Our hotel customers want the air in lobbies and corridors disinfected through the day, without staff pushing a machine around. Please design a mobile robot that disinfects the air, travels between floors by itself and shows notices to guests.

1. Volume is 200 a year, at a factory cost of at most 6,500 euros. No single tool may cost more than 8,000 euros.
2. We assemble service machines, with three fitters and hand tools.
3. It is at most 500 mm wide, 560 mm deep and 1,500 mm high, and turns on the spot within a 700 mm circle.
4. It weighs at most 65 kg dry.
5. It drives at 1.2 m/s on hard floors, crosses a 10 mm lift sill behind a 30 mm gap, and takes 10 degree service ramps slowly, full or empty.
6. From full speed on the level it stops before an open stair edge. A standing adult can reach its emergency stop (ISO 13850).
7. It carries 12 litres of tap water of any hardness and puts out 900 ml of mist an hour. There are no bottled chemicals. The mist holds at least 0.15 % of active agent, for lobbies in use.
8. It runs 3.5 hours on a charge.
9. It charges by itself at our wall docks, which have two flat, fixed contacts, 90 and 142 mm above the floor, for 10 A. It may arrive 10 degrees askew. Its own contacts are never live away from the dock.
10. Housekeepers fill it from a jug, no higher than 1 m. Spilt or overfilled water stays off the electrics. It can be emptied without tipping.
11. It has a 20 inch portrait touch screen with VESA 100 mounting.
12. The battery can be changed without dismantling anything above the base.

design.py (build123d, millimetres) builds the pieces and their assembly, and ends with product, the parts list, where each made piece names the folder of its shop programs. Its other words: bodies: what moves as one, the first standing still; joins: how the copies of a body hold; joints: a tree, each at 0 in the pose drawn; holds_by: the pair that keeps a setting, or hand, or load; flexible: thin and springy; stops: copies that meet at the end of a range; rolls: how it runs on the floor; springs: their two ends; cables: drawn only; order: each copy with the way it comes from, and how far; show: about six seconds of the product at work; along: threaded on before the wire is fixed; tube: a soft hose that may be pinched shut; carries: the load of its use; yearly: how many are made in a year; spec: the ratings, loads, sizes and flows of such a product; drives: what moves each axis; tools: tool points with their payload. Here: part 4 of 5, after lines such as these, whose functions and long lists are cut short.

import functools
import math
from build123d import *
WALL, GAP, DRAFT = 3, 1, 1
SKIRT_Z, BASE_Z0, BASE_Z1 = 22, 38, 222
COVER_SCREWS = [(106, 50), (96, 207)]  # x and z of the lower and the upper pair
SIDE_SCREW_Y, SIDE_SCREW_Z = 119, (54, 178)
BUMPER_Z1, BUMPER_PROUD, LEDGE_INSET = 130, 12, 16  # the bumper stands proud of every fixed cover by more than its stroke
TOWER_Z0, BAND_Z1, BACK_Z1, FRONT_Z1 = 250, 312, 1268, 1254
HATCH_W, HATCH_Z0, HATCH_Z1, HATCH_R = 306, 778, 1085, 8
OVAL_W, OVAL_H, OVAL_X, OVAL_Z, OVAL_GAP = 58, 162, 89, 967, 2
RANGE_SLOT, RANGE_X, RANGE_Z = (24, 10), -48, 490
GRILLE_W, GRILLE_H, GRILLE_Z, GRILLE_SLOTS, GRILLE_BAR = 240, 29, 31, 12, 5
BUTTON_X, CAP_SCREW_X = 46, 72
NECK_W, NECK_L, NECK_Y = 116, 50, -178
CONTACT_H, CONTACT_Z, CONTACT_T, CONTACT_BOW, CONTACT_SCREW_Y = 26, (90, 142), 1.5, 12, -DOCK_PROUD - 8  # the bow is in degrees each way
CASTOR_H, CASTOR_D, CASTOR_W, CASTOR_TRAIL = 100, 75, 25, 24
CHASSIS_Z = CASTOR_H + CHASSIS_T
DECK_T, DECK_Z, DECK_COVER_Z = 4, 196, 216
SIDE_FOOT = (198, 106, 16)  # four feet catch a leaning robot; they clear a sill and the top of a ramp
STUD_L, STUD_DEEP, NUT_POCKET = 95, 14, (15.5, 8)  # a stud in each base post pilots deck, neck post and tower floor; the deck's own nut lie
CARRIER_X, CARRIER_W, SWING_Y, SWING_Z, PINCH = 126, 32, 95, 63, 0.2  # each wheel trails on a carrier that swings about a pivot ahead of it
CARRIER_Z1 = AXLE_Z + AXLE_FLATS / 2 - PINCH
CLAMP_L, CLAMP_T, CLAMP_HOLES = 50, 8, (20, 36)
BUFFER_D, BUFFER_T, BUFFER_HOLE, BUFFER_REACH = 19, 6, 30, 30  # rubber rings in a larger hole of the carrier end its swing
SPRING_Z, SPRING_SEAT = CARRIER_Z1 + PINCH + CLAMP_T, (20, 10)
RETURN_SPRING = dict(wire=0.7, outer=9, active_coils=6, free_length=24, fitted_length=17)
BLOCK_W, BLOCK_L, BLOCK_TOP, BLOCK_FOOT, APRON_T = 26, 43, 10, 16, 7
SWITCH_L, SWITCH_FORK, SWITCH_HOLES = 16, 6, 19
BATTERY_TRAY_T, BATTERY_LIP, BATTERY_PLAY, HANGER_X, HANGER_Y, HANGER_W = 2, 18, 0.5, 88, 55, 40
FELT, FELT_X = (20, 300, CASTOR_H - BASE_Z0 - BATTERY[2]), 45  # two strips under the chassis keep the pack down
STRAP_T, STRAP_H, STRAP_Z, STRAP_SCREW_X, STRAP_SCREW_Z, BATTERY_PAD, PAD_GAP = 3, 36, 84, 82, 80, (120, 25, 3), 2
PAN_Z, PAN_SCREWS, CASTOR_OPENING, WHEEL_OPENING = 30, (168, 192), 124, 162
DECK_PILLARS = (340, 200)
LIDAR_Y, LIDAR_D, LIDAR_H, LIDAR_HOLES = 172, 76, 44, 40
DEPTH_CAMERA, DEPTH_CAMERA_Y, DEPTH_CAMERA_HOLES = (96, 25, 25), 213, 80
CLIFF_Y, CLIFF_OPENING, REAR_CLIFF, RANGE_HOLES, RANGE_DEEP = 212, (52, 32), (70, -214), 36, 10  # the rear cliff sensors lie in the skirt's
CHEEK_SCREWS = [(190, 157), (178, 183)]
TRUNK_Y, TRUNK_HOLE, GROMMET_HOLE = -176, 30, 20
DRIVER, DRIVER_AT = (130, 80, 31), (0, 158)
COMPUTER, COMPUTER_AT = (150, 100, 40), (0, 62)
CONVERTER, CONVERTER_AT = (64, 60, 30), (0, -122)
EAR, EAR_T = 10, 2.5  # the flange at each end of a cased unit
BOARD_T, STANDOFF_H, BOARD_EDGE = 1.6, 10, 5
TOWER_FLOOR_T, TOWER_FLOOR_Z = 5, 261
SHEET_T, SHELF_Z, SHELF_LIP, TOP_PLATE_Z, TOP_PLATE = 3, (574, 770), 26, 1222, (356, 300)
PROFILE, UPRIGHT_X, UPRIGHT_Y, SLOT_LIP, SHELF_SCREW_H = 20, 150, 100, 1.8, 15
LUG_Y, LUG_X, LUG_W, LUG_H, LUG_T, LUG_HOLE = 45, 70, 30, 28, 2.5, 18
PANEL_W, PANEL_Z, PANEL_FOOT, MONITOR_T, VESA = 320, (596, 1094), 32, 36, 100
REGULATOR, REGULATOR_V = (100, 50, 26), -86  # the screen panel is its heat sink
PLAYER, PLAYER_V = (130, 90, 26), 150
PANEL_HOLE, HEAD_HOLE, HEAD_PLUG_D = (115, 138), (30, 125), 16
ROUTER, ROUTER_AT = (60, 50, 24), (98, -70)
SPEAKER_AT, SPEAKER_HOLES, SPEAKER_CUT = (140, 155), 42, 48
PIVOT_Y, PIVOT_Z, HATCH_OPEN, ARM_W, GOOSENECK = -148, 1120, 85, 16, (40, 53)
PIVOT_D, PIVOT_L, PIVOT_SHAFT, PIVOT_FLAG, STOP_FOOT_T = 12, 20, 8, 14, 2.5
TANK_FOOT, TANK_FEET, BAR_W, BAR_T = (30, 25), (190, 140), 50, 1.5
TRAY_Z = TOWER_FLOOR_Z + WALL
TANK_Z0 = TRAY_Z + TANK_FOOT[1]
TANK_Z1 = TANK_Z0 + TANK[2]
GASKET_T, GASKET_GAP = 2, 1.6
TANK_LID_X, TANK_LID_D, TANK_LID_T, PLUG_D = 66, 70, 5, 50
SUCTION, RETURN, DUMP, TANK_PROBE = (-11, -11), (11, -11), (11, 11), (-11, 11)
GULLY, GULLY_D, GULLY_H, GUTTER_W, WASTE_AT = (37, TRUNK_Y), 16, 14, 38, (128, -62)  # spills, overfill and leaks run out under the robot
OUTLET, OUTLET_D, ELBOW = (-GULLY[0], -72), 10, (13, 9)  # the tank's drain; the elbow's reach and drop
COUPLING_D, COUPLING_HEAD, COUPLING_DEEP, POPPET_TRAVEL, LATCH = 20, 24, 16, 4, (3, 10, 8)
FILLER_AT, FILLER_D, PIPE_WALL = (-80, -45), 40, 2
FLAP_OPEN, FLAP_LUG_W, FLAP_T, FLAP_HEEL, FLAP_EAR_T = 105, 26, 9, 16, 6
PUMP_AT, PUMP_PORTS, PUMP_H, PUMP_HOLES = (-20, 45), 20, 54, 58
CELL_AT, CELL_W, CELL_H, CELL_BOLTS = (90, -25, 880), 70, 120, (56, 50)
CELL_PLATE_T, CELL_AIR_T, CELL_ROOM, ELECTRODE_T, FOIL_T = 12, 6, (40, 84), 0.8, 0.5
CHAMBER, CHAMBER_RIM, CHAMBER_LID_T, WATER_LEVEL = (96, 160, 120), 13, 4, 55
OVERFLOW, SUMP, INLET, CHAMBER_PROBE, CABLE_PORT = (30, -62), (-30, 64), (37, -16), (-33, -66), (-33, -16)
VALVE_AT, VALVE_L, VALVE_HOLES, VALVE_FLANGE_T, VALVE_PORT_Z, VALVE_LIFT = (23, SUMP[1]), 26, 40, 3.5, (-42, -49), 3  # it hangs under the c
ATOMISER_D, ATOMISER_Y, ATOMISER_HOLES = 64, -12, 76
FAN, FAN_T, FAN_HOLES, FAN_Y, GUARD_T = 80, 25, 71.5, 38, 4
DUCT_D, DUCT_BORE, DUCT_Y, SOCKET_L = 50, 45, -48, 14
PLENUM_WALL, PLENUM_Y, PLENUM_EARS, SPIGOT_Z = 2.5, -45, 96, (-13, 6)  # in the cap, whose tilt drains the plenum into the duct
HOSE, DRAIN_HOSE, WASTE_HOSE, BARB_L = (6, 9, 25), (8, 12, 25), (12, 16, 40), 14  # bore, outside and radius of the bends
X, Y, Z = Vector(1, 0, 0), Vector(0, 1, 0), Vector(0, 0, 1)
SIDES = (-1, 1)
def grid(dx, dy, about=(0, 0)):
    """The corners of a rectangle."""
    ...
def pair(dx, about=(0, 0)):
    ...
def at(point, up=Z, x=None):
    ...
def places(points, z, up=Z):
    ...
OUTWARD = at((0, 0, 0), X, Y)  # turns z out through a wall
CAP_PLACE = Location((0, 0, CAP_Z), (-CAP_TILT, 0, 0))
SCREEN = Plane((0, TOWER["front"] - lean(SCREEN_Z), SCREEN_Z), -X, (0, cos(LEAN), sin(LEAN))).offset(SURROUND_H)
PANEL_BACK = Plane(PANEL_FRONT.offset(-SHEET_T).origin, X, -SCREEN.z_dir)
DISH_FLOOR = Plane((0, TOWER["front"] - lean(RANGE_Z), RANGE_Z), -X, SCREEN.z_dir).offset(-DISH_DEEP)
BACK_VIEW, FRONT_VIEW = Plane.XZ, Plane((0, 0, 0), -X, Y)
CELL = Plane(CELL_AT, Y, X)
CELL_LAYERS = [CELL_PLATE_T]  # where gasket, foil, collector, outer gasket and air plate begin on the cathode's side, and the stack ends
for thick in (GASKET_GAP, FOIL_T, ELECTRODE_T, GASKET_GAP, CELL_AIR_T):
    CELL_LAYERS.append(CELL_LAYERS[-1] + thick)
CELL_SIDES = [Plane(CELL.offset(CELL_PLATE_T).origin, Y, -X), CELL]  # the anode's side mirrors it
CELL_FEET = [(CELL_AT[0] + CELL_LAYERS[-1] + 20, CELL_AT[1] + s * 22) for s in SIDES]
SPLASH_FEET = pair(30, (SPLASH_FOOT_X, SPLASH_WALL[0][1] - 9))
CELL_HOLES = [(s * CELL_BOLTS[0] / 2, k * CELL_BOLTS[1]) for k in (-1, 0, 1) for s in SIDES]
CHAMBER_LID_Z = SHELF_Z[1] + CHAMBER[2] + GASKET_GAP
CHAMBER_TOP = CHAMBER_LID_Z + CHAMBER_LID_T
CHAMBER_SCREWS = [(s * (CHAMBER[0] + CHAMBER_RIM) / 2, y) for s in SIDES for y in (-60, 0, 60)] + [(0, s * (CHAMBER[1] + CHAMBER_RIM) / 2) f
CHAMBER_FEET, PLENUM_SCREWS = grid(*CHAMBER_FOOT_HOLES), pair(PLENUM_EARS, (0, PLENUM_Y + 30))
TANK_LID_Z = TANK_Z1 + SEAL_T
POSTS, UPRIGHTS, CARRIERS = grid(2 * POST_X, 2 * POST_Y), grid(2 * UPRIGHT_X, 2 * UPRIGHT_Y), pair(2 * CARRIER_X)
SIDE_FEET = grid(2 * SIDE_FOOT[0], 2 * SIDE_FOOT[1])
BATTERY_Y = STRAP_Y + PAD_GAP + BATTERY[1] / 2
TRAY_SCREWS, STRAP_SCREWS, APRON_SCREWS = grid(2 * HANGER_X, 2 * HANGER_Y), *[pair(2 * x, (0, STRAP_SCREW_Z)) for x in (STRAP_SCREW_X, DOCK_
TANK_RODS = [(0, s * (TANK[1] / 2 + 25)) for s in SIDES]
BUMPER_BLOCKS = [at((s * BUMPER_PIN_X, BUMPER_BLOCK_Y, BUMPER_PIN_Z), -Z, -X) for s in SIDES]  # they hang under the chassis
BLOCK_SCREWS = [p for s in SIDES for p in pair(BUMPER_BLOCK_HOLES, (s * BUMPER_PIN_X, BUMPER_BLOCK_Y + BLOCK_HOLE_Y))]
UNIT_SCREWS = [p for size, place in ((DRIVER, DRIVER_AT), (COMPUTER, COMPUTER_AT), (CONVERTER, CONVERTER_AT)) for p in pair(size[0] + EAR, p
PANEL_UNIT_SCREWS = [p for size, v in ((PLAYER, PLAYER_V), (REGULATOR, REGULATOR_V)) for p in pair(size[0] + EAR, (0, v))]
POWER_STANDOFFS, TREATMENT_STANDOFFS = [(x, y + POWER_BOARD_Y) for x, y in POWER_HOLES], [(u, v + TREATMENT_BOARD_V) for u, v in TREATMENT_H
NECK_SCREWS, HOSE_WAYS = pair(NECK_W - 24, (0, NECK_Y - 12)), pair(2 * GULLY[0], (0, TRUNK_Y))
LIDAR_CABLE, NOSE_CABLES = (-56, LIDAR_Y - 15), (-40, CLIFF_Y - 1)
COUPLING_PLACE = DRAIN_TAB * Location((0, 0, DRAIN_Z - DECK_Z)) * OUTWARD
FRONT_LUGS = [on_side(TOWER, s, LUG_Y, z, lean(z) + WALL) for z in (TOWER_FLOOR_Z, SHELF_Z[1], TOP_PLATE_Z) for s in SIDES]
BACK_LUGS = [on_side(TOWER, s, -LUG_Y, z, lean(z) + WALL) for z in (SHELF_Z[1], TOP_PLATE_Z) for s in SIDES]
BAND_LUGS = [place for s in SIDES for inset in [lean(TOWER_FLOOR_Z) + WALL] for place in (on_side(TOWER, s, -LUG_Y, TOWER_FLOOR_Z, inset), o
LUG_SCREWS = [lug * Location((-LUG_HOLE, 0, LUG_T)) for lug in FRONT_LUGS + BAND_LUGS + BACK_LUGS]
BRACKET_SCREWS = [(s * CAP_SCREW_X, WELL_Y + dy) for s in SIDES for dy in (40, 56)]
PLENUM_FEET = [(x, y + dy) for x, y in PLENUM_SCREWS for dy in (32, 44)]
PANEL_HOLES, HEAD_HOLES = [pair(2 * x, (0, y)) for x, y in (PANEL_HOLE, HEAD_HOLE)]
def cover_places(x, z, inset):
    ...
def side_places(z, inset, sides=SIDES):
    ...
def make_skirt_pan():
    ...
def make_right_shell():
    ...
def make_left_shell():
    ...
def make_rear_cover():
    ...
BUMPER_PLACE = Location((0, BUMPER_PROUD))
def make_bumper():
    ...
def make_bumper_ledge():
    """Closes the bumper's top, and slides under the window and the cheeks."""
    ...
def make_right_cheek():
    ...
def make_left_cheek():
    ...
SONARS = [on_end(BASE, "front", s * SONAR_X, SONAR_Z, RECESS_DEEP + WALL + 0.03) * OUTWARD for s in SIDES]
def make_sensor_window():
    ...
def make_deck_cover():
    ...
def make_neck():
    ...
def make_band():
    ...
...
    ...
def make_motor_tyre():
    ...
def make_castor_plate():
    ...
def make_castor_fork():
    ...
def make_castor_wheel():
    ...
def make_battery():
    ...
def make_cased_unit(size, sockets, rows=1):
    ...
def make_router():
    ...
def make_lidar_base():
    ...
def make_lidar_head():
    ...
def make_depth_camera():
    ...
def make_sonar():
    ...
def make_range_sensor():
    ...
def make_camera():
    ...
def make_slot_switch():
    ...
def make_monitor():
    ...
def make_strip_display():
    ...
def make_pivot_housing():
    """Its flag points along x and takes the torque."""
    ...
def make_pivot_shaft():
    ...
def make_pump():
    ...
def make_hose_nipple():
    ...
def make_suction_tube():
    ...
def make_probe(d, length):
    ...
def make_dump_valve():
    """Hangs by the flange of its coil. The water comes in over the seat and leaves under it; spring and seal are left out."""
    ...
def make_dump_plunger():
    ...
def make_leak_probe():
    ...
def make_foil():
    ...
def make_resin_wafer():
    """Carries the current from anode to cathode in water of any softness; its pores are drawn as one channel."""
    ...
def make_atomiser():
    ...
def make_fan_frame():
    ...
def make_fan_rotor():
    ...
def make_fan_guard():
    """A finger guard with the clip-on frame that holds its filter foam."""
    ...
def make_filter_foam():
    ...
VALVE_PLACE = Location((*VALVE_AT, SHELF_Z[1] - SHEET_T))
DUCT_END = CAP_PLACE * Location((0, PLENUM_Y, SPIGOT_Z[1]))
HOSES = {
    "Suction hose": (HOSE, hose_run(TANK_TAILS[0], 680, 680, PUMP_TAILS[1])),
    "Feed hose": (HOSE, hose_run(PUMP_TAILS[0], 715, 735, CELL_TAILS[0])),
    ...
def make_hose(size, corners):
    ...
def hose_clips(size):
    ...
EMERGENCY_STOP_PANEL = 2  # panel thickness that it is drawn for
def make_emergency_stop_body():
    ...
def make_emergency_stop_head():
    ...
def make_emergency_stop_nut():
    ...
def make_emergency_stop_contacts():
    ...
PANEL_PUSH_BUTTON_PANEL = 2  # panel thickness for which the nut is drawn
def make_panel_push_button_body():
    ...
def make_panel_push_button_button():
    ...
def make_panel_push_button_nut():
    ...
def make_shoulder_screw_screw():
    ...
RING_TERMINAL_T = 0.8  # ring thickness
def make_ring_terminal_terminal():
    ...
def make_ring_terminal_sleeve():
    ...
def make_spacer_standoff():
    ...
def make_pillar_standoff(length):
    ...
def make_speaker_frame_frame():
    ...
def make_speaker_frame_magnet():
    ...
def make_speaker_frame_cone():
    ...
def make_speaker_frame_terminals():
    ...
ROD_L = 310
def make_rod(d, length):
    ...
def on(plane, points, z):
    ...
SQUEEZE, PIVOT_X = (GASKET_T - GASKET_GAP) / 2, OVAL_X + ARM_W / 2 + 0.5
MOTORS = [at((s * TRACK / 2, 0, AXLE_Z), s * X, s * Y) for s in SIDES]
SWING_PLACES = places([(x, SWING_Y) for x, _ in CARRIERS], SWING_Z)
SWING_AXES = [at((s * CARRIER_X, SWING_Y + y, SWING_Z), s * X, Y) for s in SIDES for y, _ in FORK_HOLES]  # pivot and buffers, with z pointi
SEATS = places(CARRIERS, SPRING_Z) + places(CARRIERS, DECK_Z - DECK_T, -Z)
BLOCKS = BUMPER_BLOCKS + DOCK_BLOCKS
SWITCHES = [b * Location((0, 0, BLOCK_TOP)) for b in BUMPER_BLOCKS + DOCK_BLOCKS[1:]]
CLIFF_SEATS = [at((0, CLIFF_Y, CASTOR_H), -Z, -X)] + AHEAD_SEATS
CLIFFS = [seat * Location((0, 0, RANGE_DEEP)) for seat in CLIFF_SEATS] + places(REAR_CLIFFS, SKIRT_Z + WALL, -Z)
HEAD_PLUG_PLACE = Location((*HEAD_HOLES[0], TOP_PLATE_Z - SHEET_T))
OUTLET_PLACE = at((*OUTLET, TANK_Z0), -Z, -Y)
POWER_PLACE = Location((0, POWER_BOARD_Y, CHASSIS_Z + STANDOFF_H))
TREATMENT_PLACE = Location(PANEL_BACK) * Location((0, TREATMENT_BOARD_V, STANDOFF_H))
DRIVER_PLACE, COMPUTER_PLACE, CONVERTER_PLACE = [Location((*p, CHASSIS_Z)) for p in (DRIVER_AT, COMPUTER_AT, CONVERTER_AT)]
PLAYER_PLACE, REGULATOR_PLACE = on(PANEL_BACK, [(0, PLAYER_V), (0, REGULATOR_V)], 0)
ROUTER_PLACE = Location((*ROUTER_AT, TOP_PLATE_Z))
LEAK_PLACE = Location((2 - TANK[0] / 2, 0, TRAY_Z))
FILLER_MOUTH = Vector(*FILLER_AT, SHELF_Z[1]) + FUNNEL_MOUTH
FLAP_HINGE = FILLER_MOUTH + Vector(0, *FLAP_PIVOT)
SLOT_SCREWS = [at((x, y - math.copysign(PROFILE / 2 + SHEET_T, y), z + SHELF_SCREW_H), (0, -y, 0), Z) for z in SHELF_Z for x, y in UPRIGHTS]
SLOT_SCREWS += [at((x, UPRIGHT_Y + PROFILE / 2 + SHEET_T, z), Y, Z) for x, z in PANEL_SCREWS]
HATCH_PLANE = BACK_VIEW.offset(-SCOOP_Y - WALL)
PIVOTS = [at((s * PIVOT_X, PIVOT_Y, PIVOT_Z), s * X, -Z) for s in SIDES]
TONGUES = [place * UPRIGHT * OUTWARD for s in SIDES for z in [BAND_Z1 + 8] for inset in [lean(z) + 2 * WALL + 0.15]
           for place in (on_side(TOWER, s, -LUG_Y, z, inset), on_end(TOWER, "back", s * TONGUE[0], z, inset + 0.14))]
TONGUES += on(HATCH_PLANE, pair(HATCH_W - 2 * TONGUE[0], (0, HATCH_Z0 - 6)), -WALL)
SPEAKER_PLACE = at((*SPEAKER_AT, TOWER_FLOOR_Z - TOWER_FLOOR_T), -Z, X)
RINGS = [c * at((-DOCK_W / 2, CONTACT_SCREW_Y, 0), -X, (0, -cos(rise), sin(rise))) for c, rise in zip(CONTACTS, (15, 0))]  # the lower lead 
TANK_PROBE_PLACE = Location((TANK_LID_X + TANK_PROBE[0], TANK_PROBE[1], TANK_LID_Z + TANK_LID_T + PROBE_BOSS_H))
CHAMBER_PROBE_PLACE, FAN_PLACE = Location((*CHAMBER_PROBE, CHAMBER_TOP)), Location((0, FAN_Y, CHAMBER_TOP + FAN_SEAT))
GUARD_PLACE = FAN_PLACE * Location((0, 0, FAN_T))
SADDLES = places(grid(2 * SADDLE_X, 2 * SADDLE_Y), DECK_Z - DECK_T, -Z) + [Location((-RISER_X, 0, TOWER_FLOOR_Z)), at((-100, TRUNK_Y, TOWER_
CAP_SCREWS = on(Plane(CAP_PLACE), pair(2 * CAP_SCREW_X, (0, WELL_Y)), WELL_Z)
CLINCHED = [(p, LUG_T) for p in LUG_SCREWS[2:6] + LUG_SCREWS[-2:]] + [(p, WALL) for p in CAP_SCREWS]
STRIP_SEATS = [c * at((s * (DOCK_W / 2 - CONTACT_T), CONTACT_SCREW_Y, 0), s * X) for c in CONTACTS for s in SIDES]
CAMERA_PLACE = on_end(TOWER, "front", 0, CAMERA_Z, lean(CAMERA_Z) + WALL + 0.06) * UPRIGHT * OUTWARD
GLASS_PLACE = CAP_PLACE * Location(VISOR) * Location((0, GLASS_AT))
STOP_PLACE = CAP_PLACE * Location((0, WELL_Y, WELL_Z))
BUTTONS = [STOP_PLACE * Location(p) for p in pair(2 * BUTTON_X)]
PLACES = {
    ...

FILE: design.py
    "Buffer": [p * Location((0, 0, k * BUFFER_T)) for p in SWING_AXES[1::2] for k in range(-2, 2)] + [b * Location(FRONT_VIEW.offset(BUMPER_COLLAR)) for b in BUMPER_BLOCKS],
    "Wheel carrier": SWING_PLACES,
    "Bush": [p * at((s * CARRIER_W / 2, 0, 0), s * X) for p in SWING_PLACES for s in SIDES],
    "Axle clamp": places(CARRIERS, CARRIER_Z1 + PINCH),
    "Clamp screw": places([p for c in CARRIERS for p in grid(*CLAMP_HOLES, c)], SPRING_Z),
    "Wheel spring": places(CARRIERS, SPRING_Z),
    "Spring seat": SEATS,
    "Seat screw": [p * Location((0, 0, SPRING_SEAT[1])) for p in SEATS],
    "Motor axle": MOTORS,
    "Motor stator": MOTORS,
    "Motor winding": MOTORS,
    "Motor sensor board": MOTORS,
    "Motor drum": MOTORS,
    "Motor magnets": MOTORS,
    "Motor cover": MOTORS,
    "Motor tyre": MOTORS,
    "Motor bearing inner": [m * Location((0, 0, z)) for m in MOTORS for z in HUB_BEARINGS],
    "Motor bearing outer": [m * Location((0, 0, z)) for m in MOTORS for z in HUB_BEARINGS],
    "Strap screw": on(STRAP, STRAP_SCREWS, STRAP_T),
    "Apron screw": on(STRAP, APRON_SCREWS, STRAP_T + APRON_T),
    "Tray screw": places(TRAY_SCREWS, CASTOR_H - BATTERY_TRAY_T, -Z),
    "Battery felt": places(pair(2 * FELT_X, (0, BATTERY_Y)), CASTOR_H),
    "Bumper block": BUMPER_BLOCKS,
    "Block screw": places(BLOCK_SCREWS, CASTOR_H - BLOCK_FOOT, -Z),
    "Slot switch": SWITCHES,
    "Switch screw": [p * Location((x, y, 3)) for p in SWITCHES for x, y in pair(SWITCH_HOLES, (0, -SWITCH_L / 2))],
    "Return spring": [b * Location(FRONT_VIEW) for b in BLOCKS],
    "Guide pin": [b * at((0, RETURN_SPRING["fitted_length"], 0), -Y) for b in BLOCKS],
    "Pin insert": [b * at((0, RETURN_SPRING["fitted_length"], 0), -Y) for b in BLOCKS],
    "Charging strip": CONTACTS,
    "Ring terminal": RINGS,
    "Ring sleeve": RINGS,
    "Strip insert": STRIP_SEATS,
    "Strip screw": [p * Location((0, 0, CONTACT_T + RING_TERMINAL_T * (k % 2))) for k, p in enumerate(STRIP_SEATS, 1)],
    "Standoff": places(POWER_STANDOFFS, CHASSIS_Z) + on(PANEL_BACK, TREATMENT_STANDOFFS, 0),
    "Board screw": places(POWER_STANDOFFS, CHASSIS_Z + STANDOFF_H + BOARD_T) + on(PANEL_BACK, TREATMENT_STANDOFFS, STANDOFF_H + BOARD_T),
    "Unit screw": places(UNIT_SCREWS, CHASSIS_Z + EAR_T) + on(PANEL_BACK, PANEL_UNIT_SCREWS, EAR_T) + places(pair(ROUTER[0] + EAR, ROUTER_AT), TOP_PLATE_Z + EAR_T),
    "Range sensor": [CLIFFS[0], *on(DISH_FLOOR, [(-RANGE_X, 0)], -WALL), *CLIFFS[3:]],
    "Look-ahead sensor": CLIFFS[1:3],
    "Cliff screw": [p for seat in CLIFF_SEATS for p in on(seat, pair(RANGE_HOLES), 2)],
    "Base post": places(POSTS, CHASSIS_Z),
    "Post screw": places(POSTS, CASTOR_H, -Z),
    "Side foot": places(SIDE_FEET, SIDE_FOOT[2]),
    "Side foot screw": places(SIDE_FEET, CHASSIS_Z),
    "Post stud": places(POSTS, DECK_Z - DECK_T - STUD_DEEP + STUD_L),
    "Deck nut": places(POSTS, DECK_Z),
    "Sensor screw": places(grid(LIDAR_HOLES, LIDAR_HOLES, (0, LIDAR_Y)), DECK_Z - DECK_T, -Z) + places(pair(DEPTH_CAMERA_HOLES, (0, DEPTH_CAMERA_Y)), DECK_Z),
    "Trunk grommet": places(HEAD_HOLES[1:], TOP_PLATE_Z) + places(PANEL_HOLES, PANEL_Z[0] + SHEET_T) + places(PANEL_HOLES, PANEL_Z[1]),
    "Saddle": SADDLES,
    "Sonar": SONARS,
    "Cheek screw": places([(s * x, y) for s in SIDES for x, y in CHEEK_SCREWS], DECK_Z + 4),
    "Neck screw": places(NECK_SCREWS, DECK_Z + WALL),
    "Deck pillar": places(grid(*DECK_PILLARS), DECK_Z),
    "Deck cover screw": places(grid(*DECK_PILLARS), DECK_COVER_Z + WALL),
    "Side screw": [p * OUTWARD for s in SIDES for z in SIDE_SCREW_Z for p in side_places(z, 0, [s])],
    "Cover screw": [p * OUTWARD for x, z in COVER_SCREWS for p in cover_places(x, z, -0.04)],
    "Pan pillar": places(grid(*PAN_SCREWS), CASTOR_H, -Z),
    "Pan screw": places(grid(*PAN_SCREWS), PAN_Z - WALL, -Z),
    "Neck post": places(POSTS, DECK_Z),
    "Tower nut": places(POSTS, TOWER_FLOOR_Z),
    "Upright": places(UPRIGHTS, TOWER_FLOOR_Z),
    "Upright screw": places(UPRIGHTS, TOWER_FLOOR_Z - TOWER_FLOOR_T, -Z) + places(UPRIGHTS, TOP_PLATE_Z),
    "Speaker screw": on(Plane(SPEAKER_PLACE), grid(SPEAKER_HOLES, SPEAKER_HOLES), 0.8),
    "Tank foot": places(grid(*TANK_FEET), TRAY_Z),
    "Tank rod": places(TANK_RODS, TOWER_Z0 + ROD_L),
    "Rod nut": places(TANK_RODS, TOWER_FLOOR_Z) + places(TANK_RODS, TOWER_FLOOR_Z - TOWER_FLOOR_T, -Z),
    "Tank nut": places(TANK_RODS, TANK_Z1 + BAR_T),
    "Slot nut": [p * Location((0, 0, -SHEET_T - SLOT_LIP)) for p in SLOT_SCREWS],
    "Slot screw": SLOT_SCREWS,
    "Pump screw": places(pair(PUMP_HOLES, PUMP_AT), SHELF_Z[0] + 3),
    "Cell gasket": [Location(side.offset(z - SQUEEZE)) for side in CELL_SIDES for z in CELL_LAYERS[0:4:3]],
    "Electrode": [Location(side.offset(CELL_LAYERS[2])) for side in CELL_SIDES],
    "Cell air plate": [Location(side.offset(CELL_LAYERS[4])) for side in CELL_SIDES],
    "Bolt sleeve": on(CELL, CELL_HOLES, 0),
    "Cell bolt": on(CELL_SIDES[0], CELL_HOLES, CELL_LAYERS[-1]),
    "Cell nut": on(CELL, CELL_HOLES[:2], CELL_LAYERS[-1] + SHEET_T) + on(CELL, CELL_HOLES[2:], CELL_LAYERS[-1]),
    "Hose nipple": [Location(CELL) * p for p in CELL_PORTS],
    "Cell screw": places(CELL_FEET + SPLASH_FEET, SHELF_Z[1] + SHEET_T),
    "Atomiser screw": places(ATOMISER_SCREWS, SHELF_Z[1] + WALL + ATOMISER_EAR_Z + 3),
    "Chamber insert": places(CHAMBER_SCREWS, CHAMBER_LID_Z),
    "Chamber lid screw": places(CHAMBER_SCREWS, CHAMBER_TOP),
    "Lidar grommet": places([LIDAR_CABLE], DECK_Z) + places([NOSE_CABLES], CHASSIS_Z),
    "Fan insert": places(FAN_SCREWS, CHAMBER_TOP + FAN_SEAT),
    "Fan screw": places(FAN_SCREWS, CHAMBER_TOP + FAN_SEAT + FAN_T + GUARD_T),
    "Chamber screw": places(CHAMBER_FEET, SHELF_Z[1] - SHEET_T, -Z),
    "Valve screw": places(VALVE_SCREWS, SHELF_Z[1] - SHEET_T - VALVE_FLANGE_T, -Z),
    "Foot screw": places(FUNNEL_SCREWS, SHELF_Z[1] + 4) + on(CAP_PLACE, PLENUM_SCREWS, GRILLE_Z),
    "Hose clip": hose_clips(HOSE),
    "Return hose clip": hose_clips(DRAIN_HOSE),
    "Waste hose clip": hose_clips(WASTE_HOSE)[:3],
    "Monitor screw": on(PANEL_BACK, grid(VESA, VESA), 0),
    "Plenum bracket": places(pair(PLENUM_EARS), 0),
    "Cap bracket": places(pair(2 * CAP_SCREW_X), 0),
    "Bracket screw": places(BRACKET_SCREWS + PLENUM_FEET, TOP_PLATE_Z + SHEET_T),
    "Shell lug": FRONT_LUGS + BAND_LUGS + BACK_LUGS,
    "Clinch nut": [p * at((0, 0, -t - SHEET_T), -Z) for p, t in CLINCHED],
    "Lug screw": LUG_SCREWS[:-4] + LUG_SCREWS[-2:],
    "Locating screw": [p * at((0, 0, -LUG_T - SHEET_T), -Z) for p in LUG_SCREWS[-4:-2]],
    "Tongue": TONGUES,
    "Oval": on(HATCH_PLANE, pair(2 * OVAL_X, (0, OVAL_Z)), 0),
    "Oval frame": on(HATCH_PLANE, pair(2 * OVAL_X, (0, OVAL_Z)), -WALL),
    "Hinge arm": places(pair(2 * OVAL_X, (0, PIVOT_Y)), PIVOT_Z),
    "Hinge block": places(pair(2 * PIVOT_X + PIVOT_L, (0, PIVOT_Y)), PIVOT_Z),
    "Pivot housing": PIVOTS,
    "Pivot shaft": PIVOTS,
    "Pivot screw": [p * Location((PIVOT_FLAG, 0, PIVOT_L + 2)) for p in PIVOTS],
    "Cap screw": CAP_SCREWS,
}


def copies(shape, name):
    return [place * shape for place in PLACES[name]]


if __name__ == "__main__":
    assembly = Compound(children=[
        Location() * make_chassis(),  # Chassis-1
        *copies(make_castor_plate(), "Castor plate"),  # Castor plate
        *copies(make_castor_fork(), "Castor fork"),  # Castor fork
        *copies(make_castor_wheel(), "Castor wheel"),  # Castor wheel
        *copies(make_button_screw(6, 16), "Castor bolt"),  # Castor bolt
        *copies(make_nut(6, 10, 5.2, 1.8), "Castor nut"),  # Castor nut
        *copies(make_swing_bracket(), "Swing bracket"),  # Swing bracket
        *copies(make_button_screw(6, 8), "Swing bracket screw"),  # Swing bracket screw
        *copies(make_swing_sleeve(), "Swing sleeve"),  # Swing sleeve
        *copies(make_button_screw(8, 55), "Swing bolt"),  # Swing bolt
        *copies(make_nut(8, 13, 6.8, 2.4), "Swing nut"),  # Swing nut
        *copies(make_buffer(), "Buffer"),  # Buffer
        *copies(make_wheel_carrier(), "Wheel carrier"),  # Wheel carrier
        *copies(make_bush(), "Bush"),  # Bush
        *copies(make_axle_clamp(), "Axle clamp"),  # Axle clamp
        *copies(make_cap_screw(5, 16), "Clamp screw"),  # Clamp screw
        *copies(make_wheel_spring(), "Wheel spring"),  # Wheel spring
        *copies(make_sleeve(SPRING_SEAT[0], 6.4, 0, SPRING_SEAT[1]), "Spring seat"),  # Spring seat
        *copies(make_button_screw(6, 16), "Seat screw"),  # Seat screw
        *copies(make_motor_axle(), "Motor axle"),  # Motor axle
        *copies(make_motor_stator(), "Motor stator"),  # Motor stator
        *copies(make_motor_winding(), "Motor winding"),  # Motor winding
        *copies(make_motor_sensor_board(), "Motor sensor board"),  # Motor sensor board
        *copies(make_motor_drum(), "Motor drum"),  # Motor drum
        *copies(make_motor_magnets(), "Motor magnets"),  # Motor magnets
        *copies(make_motor_cover(), "Motor cover"),  # Motor cover
        *copies(make_motor_tyre(), "Motor tyre"),  # Motor tyre
        *copies(make_sleeve(23, 17, 0, 10), "Motor bearing inner"),  # Motor bearing inner
        *copies(make_sleeve(35, 23.1, 0, 10), "Motor bearing outer"),  # Motor bearing outer
        Location((0, BATTERY_Y, BASE_Z0)) * make_battery(),  # Battery-1
        Location(STRAP) * make_battery_strap(),  # Battery strap-1
        *copies(make_button_screw(4, 8), "Strap screw"),  # Strap screw
        Location(STRAP) * Location((0, STRAP_Z - 4)) * make_pad(BATTERY_PAD),  # Battery pad-1
        *copies(make_pad(FELT), "Battery felt"),  # Battery felt
        Location() * make_battery_tray(),  # Battery tray-1
        *copies(make_button_screw(4, 6), "Tray screw"),  # Tray screw
        *copies(make_bumper_block(), "Bumper block"),  # Bumper block
        Location() * make_dock_block(),  # Dock block-1
        *copies(make_button_screw(4, 20), "Block screw"),  # Block screw
        *copies(make_button_screw(4, 10), "Apron screw"),  # Apron screw
        *copies(make_slot_switch(), "Slot switch"),  # Slot switch
        *copies(make_tapping_screw(9.5), "Switch screw"),  # Switch screw
        *copies(make_return_spring(), "Return spring"),  # Return spring
        *copies(make_shoulder_screw_screw(), "Guide pin"),  # Guide pin
        *copies(make_sleeve(6, 5, -8, 0), "Pin insert"),  # Pin insert
        BUMPER_PLACE * make_bumper(),  # Bumper-1
        Location((0, 0, BUMPER_Z1 - WALL)) * make_bumper_ledge(),  # Bumper ledge-1
        Location() * make_bumper_beam(),  # Bumper beam-1
        Location() * make_dock_carrier(),  # Dock carrier-1
        *copies(make_charging_strip(), "Charging strip"),  # Charging strip
        *copies(make_ring_terminal_terminal(), "Ring terminal"),  # Ring terminal
        *copies(make_ring_terminal_sleeve(), "Ring sleeve"),  # Ring sleeve
        *copies(make_sleeve(4, 3, -6, 0), "Strip insert"),  # Strip insert
        *copies(make_button_screw(3, 8), "Strip screw"),  # Strip screw
        *copies(make_spacer_standoff(), "Standoff"),  # Standoff
        POWER_PLACE * make_power_board(),  # Power board-1
        TREATMENT_PLACE * make_treatment_board(),  # Treatment board-1
        *copies(make_button_screw(3, 6), "Board screw"),  # Board screw
        DRIVER_PLACE * make_cased_unit(DRIVER, 5),  # Motor driver-1
        COMPUTER_PLACE * make_cased_unit(COMPUTER, 7, 2),  # Navigation computer-1
        CONVERTER_PLACE * make_cased_unit(CONVERTER, 3),  # Converter-1
        *copies(make_button_screw(3, 6), "Unit screw"),  # Unit screw
        *copies(make_range_sensor(), "Range sensor"),  # Range sensor
        *copies(make_range_sensor(), "Look-ahead sensor"),  # Look-ahead sensor
        *copies(make_button_screw(3, 6), "Cliff screw"),  # Cliff screw
        *copies(make_base_post(), "Base post"),  # Base post
        *copies(make_button_screw(8, 16), "Post screw"),  # Post screw
        *copies(make_side_foot(), "Side foot"),  # Side foot
        *copies(make_button_screw(8, 16), "Side foot screw"),  # Side foot screw
        *copies(make_rod(8, STUD_L), "Post stud"),  # Post stud
        Location() * make_deck(),  # Deck-1
        *copies(make_nut(8, 13, 6.8), "Deck nut"),  # Deck nut
        Location((0, LIDAR_Y, DECK_Z)) * make_lidar_base(),  # Lidar base-1
        Location((0, LIDAR_Y, DECK_Z)) * make_lidar_head(),  # Lidar head-1
        Location((0, DEPTH_CAMERA_Y, DECK_Z - DECK_T)) * make_depth_camera(),  # Depth camera-1
        *copies(make_button_screw(3, 8), "Sensor screw"),  # Sensor screw
        *copies(make_grommet(TRUNK_HOLE, 24, SHEET_T), "Trunk grommet"),  # Trunk grommet
        Location((0, TRUNK_Y, DECK_Z)) * make_grommet(TRUNK_HOLE, 24, DECK_T),  # Deck grommet-1
        *copies(make_saddle(), "Saddle"),  # Saddle
        Location((0, TRUNK_Y, TOWER_FLOOR_Z)) * make_grommet(TRUNK_HOLE, 24, TOWER_FLOOR_T),  # Floor grommet-1
        *copies(make_grommet(GROMMET_HOLE, 15, DECK_T), "Lidar grommet"),  # Lidar grommet
        COUPLING_PLACE * make_coupling_body(),  # Drain coupling-1
        COUPLING_PLACE * make_coupling_poppet(),  # Drain poppet-1
        COUPLING_PLACE * at((0, 0, -DECK_T), -Z) * make_nut(COUPLING_D, 24, 4),  # Drain nut-1
        Location() * make_right_cheek(),  # Right cheek-1
        Location() * make_left_cheek(),  # Left cheek-1
        Location() * make_sensor_window(),  # Sensor window-1
        *copies(make_sonar(), "Sonar"),  # Sonar
        *copies(make_button_screw(4, 8), "Cheek screw"),  # Cheek screw
        Location((0, NECK_Y, DECK_Z)) * make_neck(),  # Neck-1
        *copies(make_button_screw(4, 8), "Neck screw"),  # Neck screw
        *copies(make_pillar_standoff(DECK_COVER_Z - DECK_Z), "Deck pillar"),  # Deck pillar
        Location((0, 0, DECK_COVER_Z)) * make_deck_cover(),  # Deck cover-1
        *copies(make_button_screw(4, 10), "Deck cover screw"),  # Deck cover screw
        Location() * make_right_shell(),  # Right shell-1
        Location() * make_left_shell(),  # Left shell-1
        Location() * make_rear_cover(),  # Rear cover-1
        *copies(make_button_screw(4, 8), "Side screw"),  # Side screw
        *copies(make_button_screw(4, 8), "Cover screw"),  # Cover screw
        *copies(make_pillar_standoff(CASTOR_H - PAN_Z), "Pan pillar"),  # Pan pillar
        Location() * make_skirt_pan(),  # Skirt pan-1
        *copies(make_button_screw(4, 8), "Pan screw"),  # Pan screw
        *copies(make_neck_post(), "Neck post"),  # Neck post
        Location((0, 0, TOWER_FLOOR_Z)) * make_tower_floor(),  # Tower floor-1
        *copies(make_nut(8, 13, 6.8, 2.4), "Tower nut"),  # Tower nut
        *copies(make_upright(), "Upright"),  # Upright
        *copies(make_button_screw(5, 16), "Upright screw"),  # Upright screw
        SPEAKER_PLACE * make_speaker_frame_frame(),  # Speaker frame-1
        SPEAKER_PLACE * make_speaker_frame_magnet(),  # Speaker magnet-1
        SPEAKER_PLACE * make_speaker_frame_cone(),  # Speaker cone-1
        SPEAKER_PLACE * make_speaker_frame_terminals(),  # Speaker terminals-1
        *copies(make_button_screw(3, 6), "Speaker screw"),  # Speaker screw
        Location((0, 0, TOWER_FLOOR_Z)) * make_drip_tray(),  # Drip tray-1

        Location((*GULLY, TRAY_Z)) * make_gully(),  # Gully-1
        LEAK_PLACE * make_leak_probe(),  # Leak probe-1
        *copies(make_tank_foot(), "Tank foot"),  # Tank foot
        Location((0, 0, TANK_Z0)) * make_tank(),  # Tank-1
        OUTLET_PLACE * make_tank_seal(OUTLET_D, 6),  # Outlet seal-1
        OUTLET_PLACE * make_drain_elbow(),  # Drain elbow-1
        Location((*FILLER_AT, TANK_Z1)) * make_tank_seal(FILLER_D),  # Filler seal-1
        Location((TANK_LID_X, 0, TANK_Z1)) * make_tank_seal(PLUG_D),  # Lid seal-1
        Location((TANK_LID_X, 0, TANK_LID_Z)) * make_tank_lid(),  # Tank lid-1
        Location((TANK_LID_X + SUCTION[0], SUCTION[1], TANK_LID_Z)) * make_suction_tube(),  # Suction tube-1
        TANK_PROBE_PLACE * make_probe(10, 16),  # Tank probe-1
        *copies(make_rod(6, ROD_L), "Tank rod"),  # Tank rod
        Location((0, 0, TANK_Z1)) * make_tank_bar(),  # Tank bar-1
        *copies(make_nut(6, 10, 5.2), "Rod nut"),  # Rod nut
        *copies(make_nut(6, 10, 5.2, 1.8), "Tank nut"),  # Tank nut
        *copies(make_slot_nut(), "Slot nut"),  # Slot nut
        *copies(make_button_screw(5, 8), "Slot screw"),  # Slot screw
        Location((0, 0, SHELF_Z[0])) * make_pump_shelf(),  # Pump shelf-1
        Location((*PUMP_AT, SHELF_Z[0])) * make_pump(),  # Pump-1
        *copies(make_button_screw(3, 6), "Pump screw"),  # Pump screw
        Location((*FILLER_AT, FILLER_Z0)) * make_filler_pipe(),  # Filler pipe-1
        Location((0, 0, SHELF_Z[1])) * make_cell_shelf(),  # Cell shelf-1
        Location(CELL) * make_cell_body(),  # Cell body-1
        *copies(make_cell_gasket(), "Cell gasket"),  # Cell gasket
        *copies(make_electrode(), "Electrode"),  # Electrode
        Location(CELL) * make_resin_wafer(),  # Resin wafer-1
        Location(CELL_SIDES[0].offset(CELL_LAYERS[1])) * make_foil(),  # Anode-1
        Location(CELL_SIDES[1].offset(CELL_LAYERS[1])) * make_foil(),  # Cathode-1
        *copies(make_sleeve(6, 4.2, CELL_PLATE_T - CELL_LAYERS[4], CELL_LAYERS[4]), "Bolt sleeve"),  # Bolt sleeve
        *copies(make_cell_air_plate(), "Cell air plate"),  # Cell air plate
        Location(CELL_AT) * make_cell_bracket(),  # Cell bracket-1
        Location((0, 0, SHELF_Z[1])) * make_splash_wall(),  # Splash wall-1
        *copies(make_cap_screw(4, 45), "Cell bolt"),  # Cell bolt
        *copies(make_nut(4, 7, 3.2, 1.8), "Cell nut"),  # Cell nut
        *copies(make_hose_nipple(), "Hose nipple"),  # Hose nipple
        *copies(make_button_screw(3, 6), "Cell screw"),  # Cell screw
        Location((0, 0, SHELF_Z[1])) * make_mist_chamber(),  # Mist chamber-1
        Location((0, ATOMISER_Y, SHELF_Z[1] + WALL)) * make_atomiser(),  # Atomiser-1
        *copies(make_tapping_screw(9.5), "Atomiser screw"),  # Atomiser screw
        Location((0, 0, CHAMBER_LID_Z - GASKET_GAP - SQUEEZE)) * make_chamber_gasket(),  # Chamber gasket-1
        Location((0, 0, CHAMBER_LID_Z)) * make_chamber_lid(),  # Chamber lid-1
        *copies(make_sleeve(4, 3, -6, 0), "Chamber insert"),  # Chamber insert
        *copies(make_button_screw(3, 10), "Chamber lid screw"),  # Chamber lid screw
        CHAMBER_PROBE_PLACE * make_probe(6, 85),  # Chamber probe-1
        Location((*CABLE_PORT, CHAMBER_TOP)) * make_grommet(10, 5, CHAMBER_LID_T),  # Small grommet-1
        *copies(make_sleeve(5, 4, -6, 0), "Fan insert"),  # Fan insert
        FAN_PLACE * make_fan_frame(),  # Fan frame-1
        FAN_PLACE * make_fan_rotor(),  # Fan rotor-1
        GUARD_PLACE * make_fan_guard(),  # Fan guard-1
        GUARD_PLACE * make_filter_foam(),  # Filter foam-1
        *copies(make_button_screw(4, 35), "Fan screw"),  # Fan screw
        *copies(make_tapping_screw(13), "Chamber screw"),  # Chamber screw
        VALVE_PLACE * make_dump_valve(),  # Dump valve-1
        VALVE_PLACE * make_dump_plunger(),  # Dump plunger-1
        *copies(make_button_screw(3, 6), "Valve screw"),  # Valve screw
        *copies(make_button_screw(3, 8), "Foot screw"),  # Foot screw
        Location((*FILLER_AT, SHELF_Z[1])) * make_funnel(),  # Funnel-1
        Location(FILLER_MOUTH) * make_filler_flap(),  # Filler flap-1
        at(FLAP_HINGE - X * (FLAP_LUG_W / 2 + FLAP_EAR_T), -X) * make_cap_screw(4, 45),  # Flap screw-1
        at(FLAP_HINGE + X * (FLAP_LUG_W / 2 + FLAP_EAR_T), X) * make_nut(4, 7, 3.2, 1.8),  # Flap nut-1
        Location() * make_hose(*HOSES["Suction hose"]),  # Suction hose-1
        Location() * make_hose(*HOSES["Feed hose"]),  # Feed hose-1
        Location() * make_hose(*HOSES["Product hose"]),  # Product hose-1
        Location() * make_hose(*HOSES["Sump hose"]),  # Sump hose-1
        Location() * make_hose(*HOSES["Dump hose"]),  # Dump hose-1
        Location() * make_hose(*HOSES["Return hose"]),  # Return hose-1
        Location() * make_hose(*HOSES["Drain hose"]),  # Drain hose-1
        Location() * make_hose(*HOSES["Overflow hose"]),  # Overflow hose-1
        Location() * make_hose(*HOSES["Waste hose"]),  # Waste hose-1
        *copies(make_sleeve(9.8, 8.6, 1, 6), "Hose clip"),  # Hose clip
        *copies(make_sleeve(12.8, 11.6, 1, 6), "Return hose clip"),  # Return hose clip
        *copies(make_sleeve(16.8, 15.6, 1, 6), "Waste hose clip"),  # Waste hose clip
        Location() * make_screen_panel(),  # Screen panel-1
        Location(SCREEN) * make_monitor(),  # Monitor-1
        *copies(make_button_screw(4, 10), "Monitor screw"),  # Monitor screw
        PLAYER_PLACE * make_cased_unit(PLAYER, 5, 2),  # Screen computer-1
        REGULATOR_PLACE * make_cased_unit(REGULATOR, 2),  # Regulator-1
        Location((0, 0, TOP_PLATE_Z)) * make_top_plate(),  # Top plate-1
        Location() * make_hose(*HOSES["Mist duct"]),  # Mist duct-1
        DUCT_END * make_sleeve(DUCT_D + 0.8, DUCT_D - 0.4, -10, -5),  # Duct clip-1
        CAP_PLACE * make_plenum(),  # Plenum-1
        *copies(make_plenum_bracket(), "Plenum bracket"),  # Plenum bracket
        HEAD_PLUG_PLACE * make_head_socket(),  # Head socket-1
        HEAD_PLUG_PLACE * Location((0, 0, SHEET_T)) * make_nut(HEAD_PLUG_D, 18, 2),  # Head socket nut-1
        HEAD_PLUG_PLACE * make_head_plug(),  # Head plug-1
        ROUTER_PLACE * make_router(),  # Router-1
        *copies(make_cap_bracket(), "Cap bracket"),  # Cap bracket
        *copies(make_button_screw(3, 6), "Bracket screw"),  # Bracket screw
        Location() * make_front_shell(),  # Front shell-1
        CAMERA_PLACE * make_camera(),  # Camera-1
        Location() * make_band(),  # Band-1
        Location() * make_back_shell(),  # Back shell-1
        *copies(make_shell_lug(), "Shell lug"),  # Shell lug
        *copies(make_clinch_nut(), "Clinch nut"),  # Clinch nut
        *copies(make_button_screw(4, 8), "Lug screw"),  # Lug screw
        *copies(make_button_screw(4, 8), "Locating screw"),  # Locating screw
        *copies(make_tongue(), "Tongue"),  # Tongue
        Location(HATCH_PLANE) * make_hatch(),  # Hatch-1
        *copies(make_oval(), "Oval"),  # Oval
        Location(HATCH_PLANE) * Location((0, HATCH_Z0)) * make_grip(),  # Grip-1
        *copies(make_oval_frame(), "Oval frame"),  # Oval frame
        *copies(make_hinge_arm(), "Hinge arm"),  # Hinge arm
        *copies(make_hinge_block(), "Hinge block"),  # Hinge block
        *copies(make_pivot_housing(), "Pivot housing"),  # Pivot housing
        *copies(make_pivot_shaft(), "Pivot shaft"),  # Pivot shaft
        *copies(make_tapping_screw(9.5), "Pivot screw"),  # Pivot screw
        CAP_PLACE * make_head_cap(),  # Head cap-1
        CAP_PLACE * make_grille(),  # Grille-1
        CAP_PLACE * make_grille_seal(),  # Grille seal-1
        GLASS_PLACE * make_head_glass(),  # Head glass-1
        GLASS_PLACE * make_strip_display(),  # Strip display-1
        STOP_PLACE * make_emergency_stop_body(),  # Stop body-1
        STOP_PLACE * make_emergency_stop_head(),  # Stop head-1
        STOP_PLACE * Location((0, 0, EMERGENCY_STOP_PANEL - WALL)) * make_emergency_stop_nut(),  # Stop nut-1
        STOP_PLACE * make_emergency_stop_contacts(),  # Stop contacts-1
        BUTTONS[0] * make_panel_push_button_body(),  # Power button body-1
        BUTTONS[0] * make_panel_push_button_button(),  # Power button-1
        BUTTONS[0] * Location((0, 0, PANEL_PUSH_BUTTON_PANEL - WALL), (0, 0, 30)) * make_panel_push_button_nut(),  # Power button nut-1
        BUTTONS[1] * make_panel_push_button_body(),  # Release button body-1
        BUTTONS[1] * make_panel_push_button_button(),  # Release button-1
        BUTTONS[1] * Location((0, 0, PANEL_PUSH_BUTTON_PANEL - WALL), (0, 0, 30)) * make_panel_push_button_nut(),  # Release button nut-1
        *copies(make_button_screw(4, 10), "Cap screw"),  # Cap screw
    ])


# ---------------------------------------------------------------- the product

HUB_MOTOR = "gearless hub motor 170 x 50, 24 V 200 W, 6 N m, 15 N m peak, Hall sensors, 1024-line encoder, IP65"
CASTOR = "swivel castor, top plate 60 x 60, 75 x 25 rubber, 60 kg"
LIDAR = "360 degree lidar with its own motor, 12 m, 5 V 3 W"
MIST_FAN = "axial fan 80 x 80 x 25 with brushless motor, 24 V 2.4 W, 64 m3/h, IP68"
FAN_FILTER = "clip-on fan filter 80 mm, with finger guard and washable foam"
PIVOT = "torque hinge cartridge 12 x 20 with screw flag and serrated flats on its shaft, 1.2 N m"
STOP_BUTTON = "emergency stop button 22 mm, 40 mm head, twist release, 2 NC"
POWER_BUTTON, RELEASE_BUTTON = [f"panel push button 19 mm, {action}, flush, 5 A" for action in ("latching", "momentary")]
COUPLING = "panel quick coupling with shut-off valve, M20 x 1, tail for 8 mm hose, PP and EPDM"
DUMP_VALVE = "direct-acting solenoid valve 24 V 5 W, open without current, 0 to 0.2 bar, 4 mm bore, tails for 6 mm hose, PP and EPDM"
HEAD_SOCKET = "GX16-8 panel socket, 16 mm, 8 pins, 125 V, 5 A"
RING_TERMINAL = "crimp ring terminal M3, blue, 1.5-2.5 mm2"
SPEAKER = "full-range loudspeaker 52 x 52 x 32, 4 ohm, 5 W"
COARSE = {3: 0.5, 4: 0.7, 5: 0.8, 6: 1}
WHEEL_RPM, CASTOR_NAMES = 135, ("back left", "front left", "back right", "front right")


def thread(d, start, end, male=False, pitch=None):
    return {"male": male, "d": d, "pitch": pitch or COARSE[d], "from": list(start), "to": list(end)}


def named(*pieces):
    """The copies of these pieces: all of each, or, after its name, those with the given numbers."""
    out = []
    for piece in pieces:
        name, *numbers = (piece,) if isinstance(piece, str) else piece
        out += [f"{name}-{k}" for k in numbers or range(1, len(PLACES.get(name, [0])) + 1)]
    return out


def put(way, travel, *pieces):
    return {"put": named(*pieces), "from": list(way), "travel": travel}


def worked_in(how, *pieces):
    return {"put": named(*pieces), "in_place": how}


def group(name, first, steps, way=None, travel=0, **more):
    """What is built on the bench on its first piece, and then put in."""
    return [{"group": name, "steps": [{"put": named(first)}, *steps]}, {"put": ["@" + name], **({"from": list(way), "travel": travel} if way else more)}]


def axis_of(place):
    return Plane(place).z_dir


def each(travel, name, *numbers, way=1):
    """Copies that go in one by one along their own axes."""
    return [put(axis_of(PLACES[name][k - 1]) * way, travel, (name, k)) for k in numbers or range(1, len(PLACES[name]) + 1)]


def joined(how, pieces, *hosts):
    return [[a, b, how] for a in named(pieces) for b in named(*hosts)]


def fixed_motor(k):
    return [*[("Motor " + part, k) for part in ("axle", "stator", "winding", "sensor board")], ("Motor bearing inner", 2 * k - 1, 2 * k)]


def turning_motor(k):
    return [*[("Motor " + part, k) for part in ("drum", "magnets", "cover", "tyre")], ("Motor bearing outer", 2 * k - 1, 2 * k)]


def wheel_steps(k, s, side):
    pivot, stop = 2 * k - 1, 2 * k
    carrier, into_fork = group(side + " carrier", ("Wheel carrier", k), [*each(20, "Bush", pivot, stop), put(X, 45, ("Swing sleeve", pivot))], -Z, 60)
    buffers, with_it = group(side + " buffers", ("Swing sleeve", stop), [put(-s * X, 40, ("Buffer", n)) for n in range(4 * k, 4 * k - 4, -1)])
    return group(side + " drive", ("Swing bracket", k), [
        carrier, buffers, {**into_fork, "put": into_fork["put"] + with_it["put"]},
        put(s * X, 65, ("Swing bolt", pivot, stop)), put(-s * X, 20, ("Swing nut", pivot, stop)), put(Z, 110, *fixed_motor(k), *turning_motor(k)),
        put(Z, 90, ("Axle clamp", k)), put(Z, 25, ("Clamp screw", *range(4 * k - 3, 4 * k + 1)), ("Spring seat", k)), put(Z, 25, ("Seat screw", k))], -Z, 120)


def point(place, local=(0, 0, 0)):
    return (place * Location(local)).position


WHEELS = ((1, "left"), (2, "right"))
SCREEN_OUT, CAP_UP = SCREEN.z_dir, axis_of(CAP_PLACE)
# Machine screws without a locking nut carry a nylon locking patch.
ORDER = [
    {"put": ["Chassis-1"]},
    *[put(-Z, 80, ("Castor plate", k), ("Castor fork", k), ("Castor wheel", k)) for k in range(1, 5)],
    put(Z, 20, "Castor bolt"), *[{"put": named(("Castor nut", *[n + 4 * k for k in range(4) for n in nuts])), "path": [[0, 0, -14], [s * 12, 0, 0], [0, 0, -90]]} for s, nuts in zip(SIDES, ((1, 2), (3, 4)))],
    put(-Z, 50, ("Range sensor", 1)), put(-Z, 12, ("Cliff screw", 1, 2)), put(Z, 20, ("Lidar grommet", 2)),
    put(-Z, 60, "Bumper block"), put(-Z, 25, "Block screw"), put(-Z, 20, ("Slot switch", 1, 2)), put(-Z, 15, ("Switch screw", 1, 2, 3, 4)),
    put(Y, 20, ("Buffer", 9, 10)), *each(25, "Return spring", 1, 2),
    *group("bumper", "Bumper beam", [put(-Y, 15, ("Pin insert", 1, 2)), put(Y, 120, "Bumper"), put(Z, 20, "Bumper ledge")], Y, 120),
    *each(75, "Guide pin", 1, 2), put(-Z, 20, "Battery felt"), put(-Z, 80, "Battery tray"), put(-Z, 12, "Tray screw"),
    *[step for (k, side), s in zip(WHEELS, SIDES) for step in wheel_steps(k, s, side)], put(Z, 15, "Swing bracket screw"),
    put(-Z, 90, "Side foot"), put(Z, 20, "Side foot screw"),
    put(-Z, 20, "Pan pillar"),
    put(Z, 15, ("Standoff", *range(1, 6))), put(Z, 120, "Power board"), put(Z, 12, ("Board screw", *range(1, 6))),
    put(Z, 120, "Motor driver", "Navigation computer", "Converter"), put(Z, 12, ("Unit screw", *range(1, 7))),
    put(Z, 130, "Base post"), put(-Z, 20, "Post screw"), put(Z, 20, "Post stud"), put(Z, 180, "Wheel spring"),
    *group("deck", "Deck", [
        put(Z, 20, "Deck grommet", ("Lidar grommet", 1)), put(-Z, 20, ("Saddle", 1, 2, 3, 4)), put(-Z, 40, "Depth camera"), put(Z, 12, ("Sensor screw", 5, 6)),
        put(Z, 50, "Lidar base", "Lidar head"), put(-Z, 12, ("Sensor screw", 1, 2, 3, 4)), put(-Z, 20, ("Spring seat", 3, 4)), put(-Z, 25, ("Seat screw", 3, 4)),
        *each(20, "Look-ahead sensor"), *each(12, "Cliff screw", 3, 4, 5, 6), put(-X, 40, "Drain coupling", "Drain poppet"), put(X, 35, "Drain nut")], Z, 170),
    put(Z, 85, "Deck nut"),  # they start on the studs while the deck still rides on the wheel springs, and draw it down
    *group("nose", "Sensor window", [*each(25, "Sonar", way=-1), put(X, 70, "Right cheek"), put(-X, 70, "Left cheek")], path=[[0, 0, 10], [0, 110, 0]]),
    put(Z, 30, "Cheek screw"), put(Z, 85, "Neck"), put(Z, 60, "Neck screw"), put(Z, 30, "Deck pillar"),
    put(Z, 65, "Deck cover"), put(Z, 15, "Deck cover screw"), put(Z, 85, "Neck post"),
    *group("tower frame", "Tower floor", [
        put(Z, 20, "Floor grommet"), put(Z, 30, "Upright"), put(-Z, 20, ("Upright screw", 1, 2, 3, 4)),
        put(Z, 30, "Tank rod"), put(Z, 300, ("Rod nut", 1, 2)), put(-Z, 20, ("Rod nut", 3, 4)),
        put(-Z, 40, "Speaker frame", "Speaker magnet", "Speaker cone", "Speaker terminals"), put(-Z, 12, "Speaker screw")], Z, 40),
    put(Z, 20, "Tower nut"), put(Z, 20, ("Saddle", 5, 6)),
    put(Z, 1000, "Drip tray"), put(Z, 110, "Gully"), put(Z, 40, "Leak probe", "Tank foot"),
    *group("tank", "Tank", [
        put(Z, 20, "Filler seal", "Lid seal"), put(-Z, 20, "Outlet seal"), put(-Z, 20, "Drain elbow"),
        *group("tank lid", "Tank lid", [put(-Z, 20, "Suction tube"), put(Z, 30, "Tank probe")], Z, 280)], Z, 1000),
    put(Z, 40, "Tank bar"), put(Z, 20, "Tank nut"),
    put(Z, 660, ("Slot nut", 1, 2, 3, 4, 9, 10)),
    *group("pump shelf", "Pump shelf", [put(Z, 70, "Pump"), put(Z, 12, "Pump screw")], Z, 680), *each(12, "Slot screw", 1, 2, 3, 4),
    put(Z, 280, "Filler pipe"), put(Z, 450, ("Slot nut", 5, 6, 7, 8, 11, 12)),
    *group("cell shelf", "Cell shelf", [
        put(-Z, 10, ("Clinch nut", 1, 2)),
        *group("cell", "Cell body", [
            *each(12, "Hose nipple"), put(X, 20, "Resin wafer"), put(X, 25, "Bolt sleeve"),
            *[put(s * X, 20, layer) for k, s, foil in zip((1, 2), SIDES, ("Anode", "Cathode")) for layer in (
                ("Cell gasket", 2 * k - 1), foil, ("Electrode", k), ("Cell gasket", 2 * k), ("Cell air plate", k))],
            put(X, 20, "Cell bracket"), put(-X, 50, "Cell bolt"), put(X, 20, "Cell nut")], Z, 60),
        put(Z, 210, "Splash wall"), put(Z, 12, "Cell screw"), put(-Z, 12, "Locating screw"),
        *group("chamber", "Mist chamber", [
            put(Z, 12, "Chamber insert"), put(Z, 130, "Atomiser"), put(Z, 15, "Atomiser screw"), put(Z, 20, "Chamber gasket"),
            *group("chamber lid", "Chamber lid", [
                put(Z, 12, "Fan insert"), put(Z, 20, "Small grommet"), put(Z, 95, "Chamber probe"), put(Z, 30, "Fan frame", "Fan rotor"),
                put(Z, 20, "Fan guard", "Filter foam"), put(Z, 40, "Fan screw")], Z, 125),
            put(Z, 20, "Chamber lid screw")], Z, 220),
        put(-Z, 15, "Chamber screw"), put(-Z, 30, "Dump valve", "Dump plunger"), put(-Z, 12, "Valve screw")], Z, 520),
    *each(12, "Slot screw", 5, 6, 7, 8),
    *group("funnel", "Funnel", [put(Z, 20, "Filler flap"), put(-X, 60, "Flap screw"), put(X, 20, "Flap nut")], path=[[0, 0, 32], [0, -200, 0]]), put(Z, 20, ("Foot screw", 1, 2)),
    worked_in("threaded", *[name for name in HOSES if "hose" in name]), worked_in("opened", "Hose clip", "Return hose clip", "Waste hose clip"),
    *group("skirt", "Skirt pan", [put(Z, 20, ("Range sensor", 3, 4))], -Z, 50), put(-Z, 12, "Pan screw"),
    put(-Y, 420, "Battery"),  # the plugs of the pack and of the rear cliff sensors go in here, with the back open
    *group("strap", "Battery strap", [
        put(Y, 20, "Battery pad"), put(-Y, 60, "Dock block"), put(-Y, 15, "Apron screw"), put(Z, 20, ("Slot switch", 3)), put(Z, 15, ("Switch screw", 5, 6)), *each(25, "Return spring", 3, 4),
        *group("dock", "Dock carrier", [put(Y, 15, ("Pin insert", 3, 4)), *each(10, "Strip insert"), put(-Y, 40, "Charging strip"), put(X, 10, "Ring terminal", "Ring sleeve"), *each(15, "Strip screw")], -Y, 40),
        *each(75, "Guide pin", 3, 4)], -Y, 100),
    put(-Y, 15, "Strap screw"),
    put(X, 130, "Right shell"), put(-X, 130, "Left shell"), put(-X, 12, ("Side screw", 1, 2, 3, 4)), put(X, 12, ("Side screw", 5, 6, 7, 8)),
    put(-Y, 40, "Rear cover"), *each(12, "Cover screw"),
    *group("screen", "Screen panel", [
        put(-Z, 60, ("Trunk grommet", 2, 3)), put(Z, 60, ("Trunk grommet", 4, 5)), put(SCREEN_OUT, 50, "Monitor"), put(-SCREEN_OUT, 15, "Monitor screw"),
        put(-SCREEN_OUT, 70, "Screen computer", "Regulator", ("Standoff", 6, 7, 8, 9)), put(-SCREEN_OUT, 70, "Treatment board"),
        put(-SCREEN_OUT, 12, ("Unit screw", 7, 8, 9, 10), ("Board screw", 6, 7, 8, 9))], Y, 100),
    put(Y, 12, ("Slot screw", 9, 10, 11, 12)),
    *group("top plate", "Top plate", [
        put(-Z, 10, ("Clinch nut", 3, 4, 5, 6)), put(Z, 20, ("Trunk grommet", 1)), put(Z, 40, "Router", "Cap bracket", "Plenum bracket"),
        put(-Z, 20, "Head socket"), put(Z, 20, "Head socket nut"),
        put(-CAP_UP, 10, ("Clinch nut", 7, 8)), put(Z, 12, ("Unit screw", 11, 12), "Bracket screw")], Z, 30),
    put(Z, 20, ("Upright screw", 5, 6, 7, 8)), put(Z, 60, "Plenum"), put(CAP_UP, 12, ("Foot screw", 3, 4)), worked_in("threaded", "Mist duct"), worked_in("opened", "Duct clip"),
    *group("front", "Front shell", [put(-Y, 30, "Camera", ("Range sensor", 2)), put(-X, 20, ("Shell lug", 2, 4, 6)), put(X, 20, ("Shell lug", 1, 3, 5))], Y, 230),
    *[{"put": named(("Lug screw", *numbers)), "path": [[0, 0, lift], [0, -300, 0]]} for numbers, lift in (((1, 2), 95), ((3, 4, 5, 6), 35))],
    *group("band", "Band", [put(-Plane(PLACES["Shell lug"][k - 1]).x_dir, 30, ("Shell lug", k)) for k in range(7, 11)], -Y, 230),
    {"put": named(("Lug screw", *range(7, 11))), "path": [[0, 0, 95], [0, -300, 0]]},
    *group("back", "Back shell", [
        put(X, 20, ("Shell lug", 11, 13)), put(-X, 20, ("Shell lug", 12, 14)), *each(20, "Tongue", 1, 2, 3, 4, way=-1), put(Y, 30, "Hinge block"),
        *group("hatch", "Hatch", [put(Y, 30, "Oval frame", "Grip"), put(Y, 30, "Hinge arm"), put(-Y, 20, "Oval")], Y, 200),
        *[put(s * X, 38, ("Pivot housing", k), ("Pivot shaft", k)) for k, s in enumerate(SIDES, 1)], *each(12, "Pivot screw"), put(Y, 20, ("Tongue", 5, 6))], path=[[0, 0, 12], [0, -240, 0]]),
    put(Z, 120, ("Lug screw", 11, 12)), put(Z, 20, "Head plug"),
    *group("cap", "Head cap", [
        put(Y, 20, "Grille"), put(Y, 20, "Grille seal"), put(axis_of(GLASS_PLACE), 20, "Head glass"), put(-CAP_UP, 80, "Strip display"),
        put(CAP_UP, 80, "Stop body", "Stop head"), put(CAP_UP, 80, "Power button body", "Power button"), put(CAP_UP, 80, "Release button body", "Release button"),
        put(-CAP_UP, 50, "Stop nut", "Power button nut", "Release button nut"), put(-CAP_UP, 50, "Stop contacts")], Z, 120),
    put(CAP_UP, 40, "Cap screw"),
]

JOINS = [
    *[join for k, _ in WHEELS for join in joined("press", ("Bush", 2 * k - 1, 2 * k), ("Wheel carrier", k)) + joined("press", ("Swing sleeve", 2 * k), ("Buffer", *range(4 * k - 3, 4 * k + 1)))],
    *[[f"Buffer-{8 + k}", f"Bumper block-{k}", "glue"] for k in (1, 2)],
    *[[f"Axle clamp-{k}", f"Motor axle-{k}", "clamp"] for k, _ in WHEELS],
    *joined("press", ("Pin insert", 1, 2), "Bumper beam"), *joined("press", "Fan insert", "Chamber lid"),  # the knurled inserts are melted in
    *joined("press", ("Pin insert", 3, 4), "Dock carrier"), *joined("press", "Strip insert", "Dock carrier"), *joined("press", "Chamber insert", "Mist chamber"),
    *joined("press", ("Clinch nut", 1, 2), "Cell shelf"), *joined("press", ("Clinch nut", 3, 4, 5, 6), "Top plate"), *[[f"Clinch nut-{6 + k}", f"Cap bracket-{k}", "press"] for k in (1, 2)],
    *joined("glue", "Battery pad", "Battery strap"), *joined("glue", "Battery felt", "Chassis"), *joined("glue", ("Saddle", 1, 2, 3, 4), "Deck"), *joined("glue", ("Saddle", 5, 6), "Tower floor"),
    *joined("glue", "Bumper", "Bumper beam", "Bumper ledge"), *joined("glue", "Sensor window", "Right cheek", "Left cheek", "Sonar"),
    *joined("glue", "Drip tray", "Tower floor", "Gully", "Leak probe", "Tank foot"), *joined("glue", "Tank lid", "Tank probe"), *joined("press", "Suction tube", "Tank lid"),
    *joined("glue", "Chamber lid", "Chamber probe"), *joined("glue", "Skirt pan", ("Range sensor", 3, 4)), *joined("glue", "Funnel", "Filler pipe"),
    *joined("snap", "Deck", "Deck grommet", ("Lidar grommet", 1)), *joined("snap", "Top plate", ("Trunk grommet", 1)), *joined("snap", "Screen panel", ("Trunk grommet", 2, 3, 4, 5)),
    *joined("snap", "Tower floor", "Floor grommet"), *joined("snap", "Chamber lid", "Small grommet"), *joined("snap", "Chassis", ("Lidar grommet", 2)),
    *joined("press", "Filler seal", "Filler pipe", "Tank"), *joined("press", "Lid seal", "Tank lid", "Tank"), *joined("press", "Outlet seal", "Drain elbow", "Tank"),
    *joined("clamp", "Suction hose", ("Hose clip", 1, 2)), *joined("clamp", "Feed hose", ("Hose clip", 3, 4)),
    *joined("clamp", "Product hose", ("Hose clip", 5, 6)), *joined("clamp", "Sump hose", ("Hose clip", 7, 8)), *joined("clamp", "Dump hose", ("Hose clip", 9, 10)),
    *joined("clamp", "Return hose", ("Return hose clip", 1, 2)), *joined("clamp", "Drain hose", ("Return hose clip", 3, 4)),
